**Background**

A maker of electronic keyboard instruments needs a small rotary potentiometer for settings such as display contrast. It stands on a circuit board behind the panel. The user turns it with a push-on knob, bare fingers or a small screwdriver. It is a cheap part, and cost matters in every choice. The manufacturer makes small electrical components, 2,000,000 of these a year. It has no tooling to punch insulating sheet, and assembly allows no hand adjustment.

**Goals**

- 10 kΩ ± 20%, linear, with 40 to 60% of the voltage at mid travel; normally 5 V, at most 15 V DC.
- At least 270° between firm stops.
- Smooth turning at 3 to 20 mN·m, staying where it is left.
- A life of 15,000 cycles.
- The user's hand stays insulated from the circuit.

**Constraints**

- The shaft lies parallel to the host board, its axis 10 mm above it.
- The host board is 1.6 mm thick. It has three 1 mm holes at 3.6 mm pitch, the middle one under the axis, and two 2 mm slots. The slots are centred 4.05 mm in front of the hole row, with outer edges 13.8 mm apart.
- The part must hold itself in the board until it is soldered.
- Knobs fit a 6 mm shaft with 18 teeth and need 6 mm of grip.
- The shaft stands at least 9 mm clear of everything else at the front.
- Room: 18 mm above the board, 16 mm between neighbours in a row, and 10 mm along the shaft for the body.
- Mass: 3 g at most.
- The stops bear 0.25 N·m, and the shaft bears a 40 N push.
- Shaft tip play: at most 0.6 mm side to side and 0.3 mm endways.
- Indoor use behind a panel; no sealing needed.

The designer's answer:

**What the loads ask for**

The electrical duty is light: 15 V across 10 kΩ gives 22.5 mW. The hand sets the hard cases. A user who turns past the end puts 0.25 N·m on a stop only a few millimetres from the axis. Pressing on a knob puts 40 N straight down the shaft, towards the contacts. Neither load may reach the contact springs, which work at tenths of a newton.

**One folded frame around a stack**

The body is a stack along the shaft: a resistor board at the back, a wiper on a rotor, a spring washer, and a frame over all of it. From the back the depths are 0.4 mm of tab, 0.8 of board, 1.0 of wiper room, 3.15 of rotor, 0.45 of washer room and 0.4 of frame, 6.2 mm in all.

A moulded housing is the alternative. It can't be soldered, so it would need separate metal legs. A folded steel frame makes the front bearing, stop, legs and closing tabs from one piece of strip. I choose 0.4 mm quarter-hard DC01, tinned, with a 12 x 12 mm face.

**Standing on the host board**

Each side wall steps out 0.6 mm and ends in a foot 7.4 mm long that stands on the host board. A 1.8 mm wide leg enters the slot. A kink in each leg brings the pair to 14.4 mm across, against 13.8 mm over the slots, so each leg springs in 0.3 mm and catches under the board.

Once soldered, a 40 N push at 10 mm height tips the part about the back of its feet, whose flat ends 3.5 mm behind the legs' centres: 40 x 10 / 3.5 = 114 N, or 57 N a leg. Over 1.8 x 0.4 mm that is 79 MPa.

**The resistor and its pick-up**

Two concentric rings lie on the board: a carbon track of 4.15 mm mean radius and 1.7 mm width, and a silver collector of 2.4 mm mean radius inside it. Swapping them would cut the resistor's length over 290° from 21.0 to 12.1 mm, so a flaw of given size in the print would upset the output more. With the carbon outside, the collector's lead leaves through a 2.0 mm gap in the track.

Lands under the carbon's ends leave 290° live. That is 5.06 rad / ln(5.0/3.3) = 12.2 squares, and 820 Ω ink makes it 10 kΩ. The rotor turns 300°, so the wiper runs 5° past each land's edge and the output reaches both ends.

Punched paper phenolic would be the cheap board, but this maker can't punch it. I use 0.8 mm FR4 cut from a panel, with etched copper under the screened silver.

**Keeping the push off the wiper**

The simplest rotor would float on its contact fingers. They press with only about 0.3 N in all, so a push would flatten them. Their friction, with the rotor's rub on the frame, would also give just 0.3 N x 0.3 x (3.3 + 3.55) mm = 0.6 mN·m, a fifth of the least torque needed.

So the rotor has a 3.6 mm spacer that stands on the board. It fixes the wiper's room at 1.0 mm, and a push goes through it into the board. Four tabs folded under the board share the push and the spring washer's 6.6 N, 11.7 N each. With a 1.3 mm lever and a 2.0 x 0.4 mm section, that is 15.15 / 0.0533 = 284 MPa, against a yield of 310.

The wiper is 0.12 mm spring-hard phosphor bronze, with three fingers on the carbon and two on the silver. The fingers are formed 6° beyond where they sit. The shorter pair, 4.0 mm long, bends 0.42 mm: a strain of 1.5 x 0.12 x 0.42 / 4.0² = 0.47%, or about 520 MPa against a yield of 650.

**Feel and holding**

A bowed washer of 0.25 mm stainless 301 sits between the rotor's flange and the frame's face. It is sprung 0.29 mm and presses with about 6.6 N. Friction acts at 3.55 mm radius there and at 1.65 mm under the spacer. For coefficients of 0.12 to 0.3 the torque is 6.6 x 5.2 x 0.12 to 0.3 = 4.1 to 10.3 mN·m. Grease adds a smooth drag.

A washer sprung 0.22 mm, for 5 N, would do in the room as drawn. But if the room is 0.07 mm too large, it would press only 3.4 N, and the lowest friction would give about 2 mN·m. Grease can't be relied on for the rest, as its drag fades when the shaft turns slowly. The other 0.07 mm of bow makes up for the room.

**Shaft and stops**

A plain 6 mm brass rod would weigh 2.9 g in its 12 mm outside the face alone, and it would need insulating from the wiper. One moulding in PA6-GF30 makes shaft, flange, lug, disc, spacer and rear pilot, with no joint in the drive.

The frame's lower lip is hemmed back under the face and carries a 36° tongue. The rotor's lug takes 24°, which leaves 300° of travel. At 4.6 mm radius, 0.25 N·m is 54 N on about 0.7 mm² of contact, or 77 MPa on the nylon.

The bearings are a drawn collar of 6.3 mm bore on a 6.2 mm journal, and a 3.0 mm hole in the board on a 2.9 mm pilot.

**Making two million**

- **Frame, wiper and washer:** progressive dies. The frame's folds have inside radii of at least half the thickness, and its tabs stay straight until assembly.
- **Shaft:** a two-plate mould, drawn along the axis, with 0.5° of draft on the outside shaft and a 1.5 mm core up the middle. It is gated through the lug.
- **Terminals:** tinned 0.3 mm C260 brass. Each has an eyelet drawn from its own pad, which saves three rivets. They are blanked first, then drawn and trimmed in a second press.
- **Bought in:** strip, copper-clad FR4, nylon, inks, grease and contact oil. There are no bought components.

**Assembly order**

1. Print and cure the silver, then the carbon. Sort the boards by resistance and oil the inks.
2. Put in the terminals and flare their eyelets.
3. Stake the wiper on the rotor's three studs, which set its angle. Grease the journal and flange.
4. Set the rotor on the board, then the washer over the shaft.
5. Lower the frame and fold the four tabs. This loads the washer and wiper with no adjustment.

**Check against the brief**

- **Resistance and mid output:** met at nominal, 10 kΩ and 50%. Sorting handles print spread in the total, but not uneven print along the track, so the mid output is to be measured on printed boards.
- **15 V:** 22.5 mW; heating to be tested.
- **Rotation:** met, 300°. The fingers stay 0.28 mm inside the carbon's edges and 0.24 mm inside the silver's, at both ends of travel too.
- **Torque:** to be tested. In a room 0.07 mm too large the washer still presses 5 N, and the lowest friction gives 5 x 5.2 x 0.12 = 3.1 mN·m dry, just above the 3 needed. In a room 0.07 mm too small it presses 8.2 N, and the highest gives 8.2 x 5.2 x 0.3 = 12.8 mN·m.
- **Life:** to be tested.
- **Insulated hand:** met by the nylon rotor.
- **Host board and axis height:** met. The feet stand 10 mm below the axis. The 0.7 x 0.3 mm pins measure 0.76 mm across the diagonal.
- **Holding until soldered:** to be tested. As drawn, each leg stays sprung 0.23 mm under a 1.6 mm board, but entering the slot bends it past its yield point. Even if the wall flexes from its lower tab, 9.3 mm above the kink, the strain is 1.5 x 0.4 x 0.3 / 9.3² = 0.21%, against 0.15% at yield. The spring left after entry must be worked out, and the leg or kink reshaped if it is too little.
- **Knob and screwdriver:** sizes met, with 7 mm of spline and a cross recess. Draft makes the spline 5.91 to 6.03 mm, so knob grip varies along it and must be tried with the buyer's knobs.
- **Clear shaft:** met, 10 mm beyond the feet.
- **Room:** met; 15.7 mm high, 14.4 mm wide over the kinks, 8.2 mm along the shaft.
- **Mass:** met, 2.2 g.
- **40 N push:** the legs hold by the sum above, 79 MPa against a yield of 310. The tabs are to be tested: in a room 0.07 mm too small, the washer is sprung 0.36 mm instead of 0.29 and presses 8.2 N, which brings them to 294 MPa against 310. The stepped side walls and the board in bending are to be tested too.
- **0.25 N·m stop:** to be tested, for the lug at 77 MPa as well as the tongue and hem.
- **Play:** met endways, at 0.20 mm, or 0.27 in a room 0.07 mm too large. Side to side it is 0.42 mm at the tip as drawn, and about 0.52 if the board shifts in its notches. Only 0.02 mm more play in each bearing would add 0.08 and use up the 0.6 allowed, so the bearings' tolerances have to be worked out before release.
- **Sealing:** none needed; the body is open.
- **Cost:** not costed. The terminal's second press and the FR4 both add to it.

Two more weak spots remain. The carbon lies only 0.3 mm from the collector and from the frame's back wall, so print error eats into that gap. The spacer's rim is level with the collector's inner edge, so with play it can rub the silver there, inside the fingers' path. The print tolerance must be set to suit the first, and for the second the silver's inner edge must move out or the spacer shrink by more than the play.

design.py (build123d, millimetres) builds the pieces and their assembly, and ends with product, the parts list, where each made piece names the folder of its shop programs. Its other words: bodies: what moves as one, the first standing still; joins: how the copies of a body hold; joints: a tree, each at 0 in the pose drawn; holds_by: the pair that keeps a setting, or hand, or load; flexible: thin and springy; stops: copies that meet at the end of a range; order: each copy with the way it comes from, and how far; show: about six seconds of the product at work; set: formed after fitting; part_of: the larger machine; yearly: how many are made in a year; spec: the ratings, loads, sizes and flows of such a product; turn: leaves its place by turning.

FILE: design.py
"""Rotary carbon potentiometer, 10 kOhm linear, snap-in type with an insulated shaft, at mid travel."""
from math import asin, cos, degrees, radians, tan

from build123d import *


# Faces for a 1.6 mm host board: pins in 1 mm holes, legs in 2 mm slots whose outer edges are 13.8 apart
AXIS_HEIGHT = 10.0
PIN_PITCH, PIN_WIDTH, PIN_LENGTH = 3.6, 0.7, 3.8
LEG_Z, LEG_WIDTH, LEG_LENGTH, LEG_POINT = 3.3, 1.8, 4.0, 0.8
KINK_START, KINK_PEAK, KINK, KINK_R = 0.4, 2.0, 0.7, 1.2  # the crest lies just under the host board

# Frame; its heights count from the track board's face
SHEET, FOLD_R, TIGHT_R, EDGE_R = 0.4, 0.4, 0.3, 0.2
WIDTH, BACK, FRONT = 12.0, 5.7, 6.3
HEIGHT = 5.0
COLLAR_BORE, COLLAR_D, COLLAR_H, COLLAR_R = 6.3, 6.8, 1.0, 0.3  # its wall is ironed thinner
WINDOW_WIDTH, WINDOW_X, WINDOW_DROP, WINDOW_R = 1.6, 4.9, 1.4, 0.3
SIDE_END, BACK_WIDTH, CORNER_R, WRAP_R, WRAP_GAP = 3.8, 6.4, 1.2, 1.4, 0.2
NOTCH_END, JOG_Y, JOG_RUN, JOG, FOOT_Y, FOOT_WIDTH = 6.2, 6.6, 0.8, 0.6, 8.3, 7.4
TAB_Y = 2.7
TAB_WIDTH, TAB_REACH, CLINCH_R = 2.0, 1.3, 0.2  # clinched under the track board
HEM_REACH, STOP_ANGLE, ROTOR_GAP = 4.6, 36, 0.3  # stop on the hemmed lip, and its gap to the rotor

# Track board: leads join pins 1 and 3 to lands under the carbon's ends, and pin 2 to the collector ring
BOARD_FRONT, BOARD_R = 8.5, 1.3
BOARD_T, PILOT_HOLE = 0.8, 3.0
NOTCH_WIDTH, NOTCH_R = 2.25, 0.5  # their round corners meet the tabs' edges and centre the board

# Inks, screened on the board's face and cured: a silver collector, and a carbon track
# The 290 degrees between the track's lands are 12.2 squares of 820 Ohm: 10 kOhm
COLLECTOR_R, COLLECTOR_WIDTH = 2.4, 1.2
TRACK_R, TRACK_WIDTH, TRACK_GAP, TRACK_ANGLE, INK_T = 4.15, 1.7, 2.0, 290, 0.015

# Terminals, each with an eyelet drawn from its pad; flaring swells it tight in the board's hole
TERMINAL_T, TERMINAL_R = 0.3, 0.4
PAD_WIDTH, PAD_BACK, SHOULDER_WIDTH, SHOULDER_SLOPE = 2.8, 5.3, 2.4, 0.2
STEP_Y, STEP_RUN, STEP = 8.8, 0.5, 0.9
EYELET_Y, EYELET_R, RING_D, RING_DEPTH = 6.7, 0.2, 2.1, 0.08
EYELET_D, EYELET_LENGTH, EYELET_HOLE, FLARE_D, FLARE_T = 1.65, 1.2, 1.8, 2.3, 0.2

# Shaft with rotor
SHAFT_D, SHAFT_LENGTH, DRAFT = 6.0, 12.0, 0.5
TEETH, SPLINE_LENGTH, GROOVE_DEPTH, TIP_CHAMFER = 18, 7.0, 0.45, 0.5
CROSS_LENGTH, CROSS_WIDTH, CROSS_DEPTH, CROSS_FLOOR = 4.2, 1.1, 1.6, 1.8
TRAVEL = 300
DISC_R, DISC_T, FLANGE_R, LUG_H, ROOT_R = 5.0, 1.0, 3.9, 2.0, 0.3
SPACER_D, PILOT_LENGTH, PLAY, LEAD_IN = 3.6, 1.1, 0.1, 0.2  # both bearings have this play
CORE_D, CORE_DEPTH = 1.5, 13.0
STUD_X, STUD_Y, STUD_D, HEAD_D, HEAD_H = 3.9, 1.0, 0.8, 1.5, 0.35

# Spring washer: sprung 0.29, it holds the spacer on the board with 6.6 N, for a turning torque of 4 to 10 mN m
WASHER_D, WASHER_HOLE, WASHER_T, WASHER_ROOM = 8.0, 6.4, 0.25, 0.45
BOW, BOW_PRELOAD = 10, 14.5  # degrees that it is bowed as it sits, and further when free

# Wiper: sprung 0.45, it presses 0.14 N on the carbon and as much on the ring, about 0.25 inside their edges
WIPER_T, WIPER_ROOM = 0.12, 1.0
FINGER_WIDTH, FINGER_PITCH, TRACK_FINGERS, RING_FINGERS = 0.3, 0.42, 3, 2
FINGER_ROOT, RELIEF, TRACK_CONTACT, RING_CONTACT, TOE, TOE_RISE = 3.1, 0.2, 1.5, 0.9, 0.4, 0.12
WIPER_HOLE, BRIDGE_R, BAR_WIDTH, STUD_HOLE = 3.9, 3.2, 2.4, 0.9
PRELOAD = 6  # degrees that the fingers are formed further than they sit

# Sizes that follow
WALL_X, FACE_MID = (WIDTH - SHEET) / 2, HEIGHT - SHEET / 2
FACE_X, FACE_FRONT, FACE_BACK = WIDTH / 2 - FOLD_R - SHEET, FRONT - TIGHT_R - SHEET, BACK - TIGHT_R - SHEET
WALL_TOP, LEG_TOP = HEIGHT - FOLD_R - SHEET - EDGE_R, HEIGHT - SHEET
HEM_Z, STOP_Y = FACE_MID - 2 * TIGHT_R - SHEET, FLANGE_R + ROTOR_GAP + SHEET / 2
LUG_ANGLE = 360 - TRAVEL - STOP_ANGLE
BOARD_Z = SHEET + BOARD_T
ROTOR_Z = BOARD_Z + WIPER_ROOM
FLANGE_H = HEIGHT - SHEET - WIPER_ROOM - WASHER_ROOM
TAPER = (SHAFT_LENGTH - COLLAR_H) / 2 * tan(radians(DRAFT))
WIPER_R = TRACK_R + ((TRACK_FINGERS - 1) * FINGER_PITCH + FINGER_WIDTH) / 2
RING_OUT = COLLECTOR_R + ((RING_FINGERS - 1) * FINGER_PITCH + FINGER_WIDTH) / 2
WIPER_TURN = degrees(asin(TRACK_CONTACT / TRACK_R))  # brings the contact to the middle of the carbon at mid travel
BOW_DEPTH = WASHER_D / 2 * tan(radians(BOW / 2))
BOW_R = (BOW_DEPTH - WASHER_ROOM + WASHER_T) / (1 / cos(radians(BOW / 2)) - 1) - WASHER_T / 2
PINS = [-PIN_PITCH, 0, PIN_PITCH]
EYELETS = [(x, -EYELET_Y) for x in PINS]
STUDS = [(-STUD_X, -STUD_Y), (-STUD_X, STUD_Y), (STUD_X, 0)]  # two hold the fingers' roots; the wiper fits one way only
STANDING, HANGING = (Align.CENTER, Align.CENTER, Align.MIN), (Align.CENTER, Align.CENTER, Align.MAX)

# Middle lines of the bent strips; a bend is (u, v, inside radius)
FOLD_LINE = [(0, FACE_MID), (WALL_X, FACE_MID, FOLD_R), (WALL_X, 0)]
BACK_LINE = [(0, FACE_MID), (BACK - SHEET / 2, FACE_MID, TIGHT_R), (BACK - SHEET / 2, 0)]
STOP_LINE = [(-FACE_FRONT, HEM_Z), (-STOP_Y, HEM_Z, TIGHT_R), (-STOP_Y, WIPER_ROOM + DISC_T + ROTOR_GAP)]
WRAP_LINE = [(WALL_X, 0), (WALL_X, BACK - SHEET / 2, WRAP_R), (BACK_WIDTH / 2 + WRAP_GAP, BACK - SHEET / 2)]
LEG_LINE = [(WALL_X, 0), (WALL_X, -JOG_Y, FOLD_R), (WALL_X + JOG, -JOG_Y - JOG_RUN, FOLD_R),
            (WALL_X + JOG, -AXIS_HEIGHT - KINK_START, FOLD_R), (WALL_X + JOG + KINK, -AXIS_HEIGHT - KINK_PEAK, KINK_R),
            (WALL_X + JOG, -AXIS_HEIGHT - LEG_LENGTH)]
TAB_LINE = [(WALL_X, 0), (WALL_X, -BOARD_T - SHEET / 2, CLINCH_R), (WALL_X - TAB_REACH, -BOARD_T - SHEET / 2)]
STEP_LINE = [(0, TERMINAL_T / 2), (-STEP_Y, TERMINAL_T / 2, TERMINAL_R),
             (-STEP_Y - STEP_RUN, TERMINAL_T / 2 - STEP, TERMINAL_R), (-AXIS_HEIGHT - PIN_LENGTH, TERMINAL_T / 2 - STEP)]
CONTACT_Z, BOW_Z = WIPER_T / 2 + INK_T - WIPER_ROOM, WASHER_ROOM - WASHER_T / 2
TRACK_LINE, RING_LINE = [[(-WIPER_R, -WIPER_T / 2), (-FINGER_ROOT, -WIPER_T / 2, 2 * WIPER_T),
                          (x, CONTACT_Z, 2 * WIPER_T), (x + TOE, CONTACT_Z + TOE_RISE)] for x in (TRACK_CONTACT, RING_CONTACT)]
BOW_LINE = [(-WASHER_D / 2, BOW_Z), (0, BOW_Z - BOW_DEPTH, BOW_R), (WASHER_D / 2, BOW_Z)]


def strip(line, thickness):
    """Section of a bent strip about its middle line."""
    with BuildSketch() as section:
        with BuildLine():
            FilletPolyline([p[:2] for p in line], radius=[p[2] + thickness / 2 for p in line[1:-1]])
        trace(line_width=thickness)
    return Sketch([face if face.normal_at().Z > 0 else -face for face in section.faces()])


def rounded(*corners):
    """Closed outline; a corner is (u, v), or (u, v, radius)."""
    with BuildSketch() as outline:
        with BuildLine():
            FilletPolyline([p[:2] for p in corners], radius=[p[2] if p[2:] else 0 for p in corners], close=True)
        make_face()
    return outline.sketch


def span(u0, u1, v0, v1):
    """Rectangle from u0 to u1 and from v0 to v1."""
    return rounded((u0, v0), (u1, v0), (u1, v1), (u0, v1))


def circle_edge(builder, radius, z):
    """The round edge of that radius at that height."""
    rings = builder.edges().filter_by(GeomType.CIRCLE)
    return rings.sort_by(lambda edge: abs(edge.radius - radius) + abs(edge.arc_center.Z - z))[0]


def face_outline():
    """Right half of the frame's face, inside the folds."""
    return rounded((0, -FACE_FRONT), (FACE_X, -FACE_FRONT), (FACE_X, FACE_BACK, CORNER_R), (0, FACE_BACK))


def sector(start, angle):
    """Wedge about the shaft's axis, from a bearing through an angle."""
    return rounded((0, 0), *[tuple(Vector(WIDTH, 0).rotate(Axis.Z, a))[:2] for a in (start, start + angle)])


def hem_outline():
    """Right half of the hem under the face, clear of the lug's path."""
    with BuildSketch() as hem:
        add(rounded((0, -FACE_FRONT), (FACE_X, -FACE_FRONT), (FACE_X, -HEM_REACH, EDGE_R), (0, -HEM_REACH)))
        Circle(DISC_R + ROTOR_GAP, mode=Mode.SUBTRACT)
    return hem.sketch


def side_outline(back=BACK, foot=-FOOT_Y, seat=-AXIS_HEIGHT, tip=-AXIS_HEIGHT - LEG_LENGTH):
    """Side wall with its relief notch, the foot that stands on the host board, and the pointed leg, as (y, z)."""
    half = [(foot, FOOT_WIDTH / 2), (seat, FOOT_WIDTH / 2), (seat, LEG_WIDTH / 2),
            (tip + LEG_POINT, LEG_WIDTH / 2), (tip, LEG_POINT / 2)]
    rim = [(-NOTCH_END, WALL_TOP), (-NOTCH_END, LEG_TOP), (foot, LEG_TOP), *[(y, LEG_Z + z) for y, z in half],
           *[(y, LEG_Z - z) for y, z in half[::-1]], (foot, 0)]
    return rounded((back, 0), (back, WALL_TOP), *[(y, z, EDGE_R) for y, z in rim])


def tab_length():
    """Length of a tab before it is clinched."""
    return strip(TAB_LINE, SHEET).area / SHEET


def make_frame(clinched=True):
    with BuildPart() as frame:
        # face, side fold and back wall of the right half
        with BuildSketch(Plane.XY.offset(HEIGHT)):
            add(face_outline())
        extrude(amount=-SHEET)
        with BuildSketch(Plane.XZ.offset(-SIDE_END)):
            add(strip(FOLD_LINE, SHEET))
        extrude(amount=SIDE_END + FACE_FRONT)
        with BuildSketch(Plane.YZ):
            add(strip(BACK_LINE, SHEET))
        extrude(amount=BACK_WIDTH / 2)
        # lip, hemmed back under the face
        with BuildSketch(Plane.YZ):
            with BuildLine():
                CenterArc((-FACE_FRONT, (FACE_MID + HEM_Z) / 2), TIGHT_R + SHEET / 2, 90, 180)
            trace(line_width=SHEET)
        extrude(amount=FACE_X, dir=(1, 0, 0))
        # the hem spreads the load of the stop, a tooth with its end turned down
        with BuildSketch(Plane.XY.offset(HEM_Z)):
            add(hem_outline())
        extrude(amount=SHEET / 2, both=True)
        with BuildPart():
            with BuildSketch(Plane.YZ):
                add(strip(STOP_LINE, SHEET))
            extrude(amount=FACE_X)
            with BuildSketch():
                add(sector(-90, STOP_ANGLE / 2))
            extrude(amount=HEIGHT, mode=Mode.INTERSECT)
        # side wall: wrapped round the back corner, stepped out to the foot, kinked at the leg
        with BuildPart():
            with BuildSketch():
                add([strip(WRAP_LINE, SHEET), strip(LEG_LINE, SHEET)])
            extrude(amount=WIDTH, both=True)
            with BuildSketch(Plane.YZ):
                add(side_outline())
            extrude(amount=WIDTH, mode=Mode.INTERSECT)
        # tabs and window
        with BuildSketch(Plane.XZ.offset(-TAB_Y), Plane.XZ.offset(TAB_Y)):
            add(strip(TAB_LINE, SHEET) if clinched else span(WIDTH / 2 - SHEET, WIDTH / 2, -tab_length(), 0))
        extrude(amount=TAB_WIDTH / 2, both=True)
        with BuildSketch(Plane.XY.offset(HEIGHT)):
            with Locations((WIDTH / 2, 0)):
                RectangleRounded(WIDTH - 2 * WINDOW_X, WINDOW_WIDTH, WINDOW_R)
        extrude(amount=-WINDOW_DROP, mode=Mode.SUBTRACT)
        mirror(about=Plane.YZ)
        # drawn collar, the shaft's front bearing
        with Locations((0, 0, HEIGHT)):
            Cylinder(COLLAR_D / 2, COLLAR_H, align=STANDING)
        Hole(COLLAR_BORE / 2)
        fillet([circle_edge(frame, COLLAR_D / 2, HEIGHT), circle_edge(frame, COLLAR_BORE / 2, HEIGHT - SHEET)], COLLAR_R)
    return frame.part


def make_shaft(staked=True):
    neck, tip = HEIGHT + COLLAR_H - WIPER_ROOM, HEIGHT + SHAFT_LENGTH - WIPER_ROOM
    end, pilot, journal = -WIPER_ROOM - PILOT_LENGTH, (PILOT_HOLE - PLAY) / 2, (COLLAR_BORE - PLAY) / 2
    with BuildPart() as groove:
        with BuildSketch(Plane.XY.offset(tip)):
            RegularPolygon(2 * GROOVE_DEPTH, 4)
        extrude(amount=-SPLINE_LENGTH, taper=DRAFT)
    with BuildPart() as stud:
        if staked:
            Cylinder(STUD_D / 2, WIPER_T, align=HANGING)
            with Locations((0, 0, -WIPER_T)):
                Cylinder(HEAD_D / 2, HEAD_H, align=HANGING)
        else:
            Cylinder(STUD_D / 2, WIPER_T + HEAD_H * (HEAD_D / STUD_D) ** 2, align=HANGING)
            chamfer(stud.edges().sort_by(Axis.Z)[0], LEAD_IN)
    with BuildPart() as shaft:
        # pilot, spacer, wiper disc, flange and parallel journal
        with BuildSketch(Plane.XZ):
            add(rounded((0, end), (pilot - LEAD_IN, end), (pilot, end + LEAD_IN), (pilot, -WIPER_ROOM),
                        (SPACER_D / 2, -WIPER_ROOM), (SPACER_D / 2, 0), (DISC_R, 0), (DISC_R, DISC_T),
                        (FLANGE_R, DISC_T, ROOT_R), (FLANGE_R, FLANGE_H), (journal, FLANGE_H), (journal, neck),
                        (SHAFT_D / 2 + TAPER, neck + LEAD_IN), (SHAFT_D / 2 - TAPER, tip), (0, tip)))
        revolve(axis=Axis.Z)
        # lug, whose flanks meet the stop flat
        with BuildSketch(Plane.XY.offset(DISC_T)):
            Circle(DISC_R)
            add(sector(90 - LUG_ANGLE / 2, LUG_ANGLE), mode=Mode.INTERSECT)
        extrude(amount=LUG_H)
        # splined end: 6 mm, 18 teeth, for push-on knobs
        chamfer(circle_edge(shaft, SHAFT_D / 2 - TAPER, tip), TIP_CHAMFER)
        with PolarLocations(SHAFT_D / 2 - TAPER + GROOVE_DEPTH, TEETH):
            add(groove.part, mode=Mode.SUBTRACT)
        # cross recess for a screwdriver
        for turn in (0, 90):
            with BuildSketch(Plane.XY.offset(tip)):
                Rectangle(CROSS_LENGTH, CROSS_WIDTH, rotation=turn)
            with BuildSketch(Plane.XY.offset(tip - CROSS_DEPTH)):
                Rectangle(CROSS_FLOOR, CROSS_WIDTH - 2 * TAPER, rotation=turn)
            loft(mode=Mode.SUBTRACT)
        # the wiper's studs, and a core that lightens the thick middle
        with Locations(Rot(0, 0, WIPER_TURN)), Locations(STUDS):
            add(stud.part)
        with BuildSketch(Plane.XY.offset(end)):
            Circle(CORE_D / 2)
        extrude(amount=CORE_DEPTH, taper=DRAFT, mode=Mode.SUBTRACT)
    return shaft.part


def make_spring_washer():
    with BuildPart() as washer:
        with BuildSketch(Plane.YZ):
            add(strip(BOW_LINE, WASHER_T))
        extrude(amount=WASHER_D, both=True)
        Cylinder(WASHER_D / 2, WASHER_D, mode=Mode.INTERSECT)
        Hole(WASHER_HOLE / 2)
    return washer.part


def wiper_plate():
    """Stud bar, bridged round the spacer, with the roots of both sets of fingers at its left."""
    with BuildSketch() as plate:
        Circle(BRIDGE_R)
        split(bisect_by=Plane.XZ, keep=Keep.BOTTOM)
        Rectangle(WIDTH, BAR_WIDTH)
        add(span(-WIDTH, -FINGER_ROOT - RELIEF, -RING_OUT, WIDTH))
        Circle(WIPER_R, mode=Mode.INTERSECT)
        Circle(WIPER_HOLE / 2, mode=Mode.SUBTRACT)
        with Locations(STUDS):
            Circle(STUD_HOLE / 2, mode=Mode.SUBTRACT)
    return plate.sketch


def track_fingers():
    """Curved fingers that run on the carbon."""
    with BuildSketch() as fingers:
        for k in range(TRACK_FINGERS):
            Circle(WIPER_R - k * FINGER_PITCH)
            Circle(WIPER_R - k * FINGER_PITCH - FINGER_WIDTH, mode=Mode.SUBTRACT)
        add(span(-FINGER_ROOT - RELIEF, TRACK_CONTACT + TOE, 0, WIDTH), mode=Mode.INTERSECT)
    return fingers.sketch


def ring_fingers():
    """Fingers that run on the collector, on the other side of the axis: straight, then curved with the ring."""
    with BuildSketch() as fingers:
        for k in range(RING_FINGERS):
            SlotCenterPoint((-WIPER_R, 0), (0, 0), 2 * (RING_OUT - k * FINGER_PITCH))
            SlotCenterPoint((-WIPER_R, 0), (0, 0), 2 * (RING_OUT - k * FINGER_PITCH - FINGER_WIDTH), mode=Mode.SUBTRACT)
        add(span(-FINGER_ROOT - RELIEF, RING_CONTACT + TOE, -WIDTH, 0), mode=Mode.INTERSECT)
    return fingers.sketch


def make_wiper():
    with BuildPart() as wiper:
        with BuildSketch():
            add(wiper_plate())
        extrude(amount=-WIPER_T)
        for line, fingers in ((TRACK_LINE, track_fingers()), (RING_LINE, ring_fingers())):
            with BuildPart():
                with BuildSketch(Plane.XZ):
                    add(strip(line, WIPER_T))
                extrude(amount=WIDTH, both=True)
                with BuildSketch():
                    add(fingers)
                extrude(amount=2 * WIPER_ROOM, both=True, mode=Mode.INTERSECT)
    return wiper.part


def carbon_track():
    """The resistor: an open ring, whose gap lets the collector's lead out."""
    with BuildSketch() as track:
        Circle(TRACK_R + TRACK_WIDTH / 2)
        Circle(TRACK_R - TRACK_WIDTH / 2, mode=Mode.SUBTRACT)
        Rectangle(TRACK_GAP, WIDTH, align=(Align.CENTER, Align.MAX), mode=Mode.SUBTRACT)
    return track.sketch


def make_track_board():
    with BuildPart() as board:
        with BuildSketch():
            add(rounded((-WIDTH / 2, -BOARD_FRONT, BOARD_R), (WIDTH / 2, -BOARD_FRONT, BOARD_R),
                        (WIDTH / 2, BACK, WRAP_R + SHEET), (-WIDTH / 2, BACK, WRAP_R + SHEET)))
            with GridLocations(WIDTH, 2 * TAB_Y, 2, 2):
                RectangleRounded(2 * (SHEET + CLINCH_R), NOTCH_WIDTH, NOTCH_R, mode=Mode.SUBTRACT)
        extrude(amount=BOARD_T)
        Hole(PILOT_HOLE / 2)
        with Locations(EYELETS):
            Hole(EYELET_HOLE / 2)
        # the wiped inks: collector ring and carbon track
        with BuildSketch(Plane.XY.offset(BOARD_T)):
            Circle(COLLECTOR_R + COLLECTOR_WIDTH / 2)
            Circle(COLLECTOR_R - COLLECTOR_WIDTH / 2, mode=Mode.SUBTRACT)
            add(carbon_track())
        extrude(amount=INK_T)
    return board.part


def terminal_outline(seat=-AXIS_HEIGHT):
    """Pad, the shoulder that stands on the host board, and the pointed pin."""
    tip = seat - PIN_LENGTH
    half = [(PAD_WIDTH / 2, -PAD_BACK), (PAD_WIDTH / 2, -BOARD_FRONT + 2 * EDGE_R), (SHOULDER_WIDTH / 2, -BOARD_FRONT),
            (SHOULDER_WIDTH / 2, seat + SHOULDER_SLOPE), (PIN_WIDTH / 2, seat),
            (PIN_WIDTH / 2, tip + PIN_WIDTH / 2), (PIN_WIDTH / 4, tip)]
    return rounded(*[(-x, y, EDGE_R) for x, y in half], *[(x, y, EDGE_R) for x, y in half[::-1]])

def make_terminal(flared=True):
    barrel = (EYELET_HOLE if flared else EYELET_D) / 2
    bore = barrel - TERMINAL_T
    with BuildPart() as terminal:
        with BuildSketch(Plane.YZ):
            add(strip(STEP_LINE, TERMINAL_T))
        extrude(amount=PAD_WIDTH, both=True)
        with BuildSketch():
            add(terminal_outline())
        extrude(amount=2 * STEP, both=True, mode=Mode.INTERSECT)
        # eyelet; it is flared behind the board, and the anvil leaves a ring round its mouth
        with Locations((0, -EYELET_Y)):
            Cylinder(barrel, BOARD_T if flared else EYELET_LENGTH, align=HANGING)
            if flared:
                with Locations((0, 0, -BOARD_T)):
                    Cylinder(FLARE_D / 2, FLARE_T, align=HANGING)
                with Locations((0, 0, TERMINAL_T)):
                    Cylinder(RING_D / 2, RING_DEPTH, align=HANGING, mode=Mode.SUBTRACT)
            Hole(bore)
        if flared:
            fillet([circle_edge(terminal, bore, z) for z in (TERMINAL_T - RING_DEPTH, -BOARD_T - FLARE_T)], TERMINAL_T)
        else:
            fillet(circle_edge(terminal, bore, TERMINAL_T), EYELET_R + TERMINAL_T)
            fillet(circle_edge(terminal, barrel, 0), EYELET_R)
    return terminal.part

if __name__ == "__main__":
    terminal = make_terminal()
    assembly = Compound(children=[
        Location((0, 0, BOARD_Z)) * make_frame(),  # Frame-1
        Location((0, 0, SHEET)) * make_track_board(),  # Track board-1
        *[Location((x, 0, BOARD_Z)) * terminal for x in PINS],  # Terminal
        Location((0, 0, ROTOR_Z)) * make_shaft(),  # Shaft-1
        Location((0, 0, ROTOR_Z), (0, 0, WIPER_TURN)) * make_wiper(),  # Wiper-1
        Location((0, 0, ROTOR_Z + FLANGE_H)) * make_spring_washer(),  # Spring washer-1
    ])

UP, DOWN = [0, 0, 1], [0, 0, -1]
TERMINAL_COPIES = [f"Terminal-{n}" for n in (1, 2, 3)]
product = {
    "name": "Rotary potentiometer, 10 kOhm linear",
    "yearly": 2000000,
    "pieces": {
        # the strip is quarter-hard (+C390, yield 310 MPa)
        "Frame": {"folder": "frame", "material": "steel DC01", "finish": "tin", "set": True},
        "Track board": {"folder": "track_board", "material": "FR4", "finish": "#7a2812 plastic"},
        "Terminal": {"folder": "terminal", "material": "brass C260", "finish": "tin", "set": True},
        "Shaft": {"folder": "shaft", "material": "PA6-GF30", "finish": "black plastic", "set": True},
        # the strip is spring-hard CuSn8 (yield 650 MPa)
        "Wiper": {"folder": "wiper", "material": "phosphor bronze", "finish": "silver", "flexible": True},
        "Spring washer": {"folder": "spring_washer", "material": "stainless spring steel 301", "finish": "stainless steel",
                          "flexible": True},
    },
    "bodies": {"frame": ["Frame-1"], "rotor": ["Shaft-1", "Wiper-1"]},
    "joins": [["Frame-1", "Track board-1", "stake"],  # four tabs are folded under the board, not upset
              ["Shaft-1", "Wiper-1", "stake"],
              *[[terminal, "Track board-1", "stake"] for terminal in TERMINAL_COPIES]],
    # the washer's friction keeps the setting; grease on journal and flange, and contact oil on the inks, are undrawn
    "joints": [{"name": "turn", "type": "hinge", "on": "frame", "moves": "rotor", "at": [0, 0, ROTOR_Z], "axis": DOWN,
                "range": [-TRAVEL / 2, TRAVEL / 2], "holds_by": ["Spring washer-1", "Shaft-1"]}],
    "stops": [{"joint": "turn", "at": end, "between": ["Shaft-1", "Frame-1"]} for end in (-TRAVEL / 2, TRAVEL / 2)],
    "order": [{"put": ["Track board-1"]},
              {"put": TERMINAL_COPIES, "from": UP, "travel": 5},
              {"group": "rotor", "steps": [{"put": ["Wiper-1"]}, {"put": ["Shaft-1"], "from": UP, "travel": 5}]},
              {"put": ["@rotor"], "from": UP, "travel": 5},
              {"put": ["Spring washer-1"], "from": UP, "travel": 20},
              {"put": ["Frame-1"], "from": UP, "travel": 20}],
    "show": [{"move": {"turn": -TRAVEL / 2}, "seconds": 1.5}, {"move": {"turn": TRAVEL / 2}, "seconds": 3},
             {"move": {"turn": 0}, "seconds": 1.5}],
    "part_of": "keyboard instrument",
    "spec": {"volts": 20, "watts": 0.05, "grams": 2.2,
             # proof loads, with legs and pins soldered into the host board, which isn't drawn
             "loads": [{"joint": "turn", "newton_metres": 0.3}, {"on": "Shaft-1", "newtons": 50, "way": DOWN}]},
}
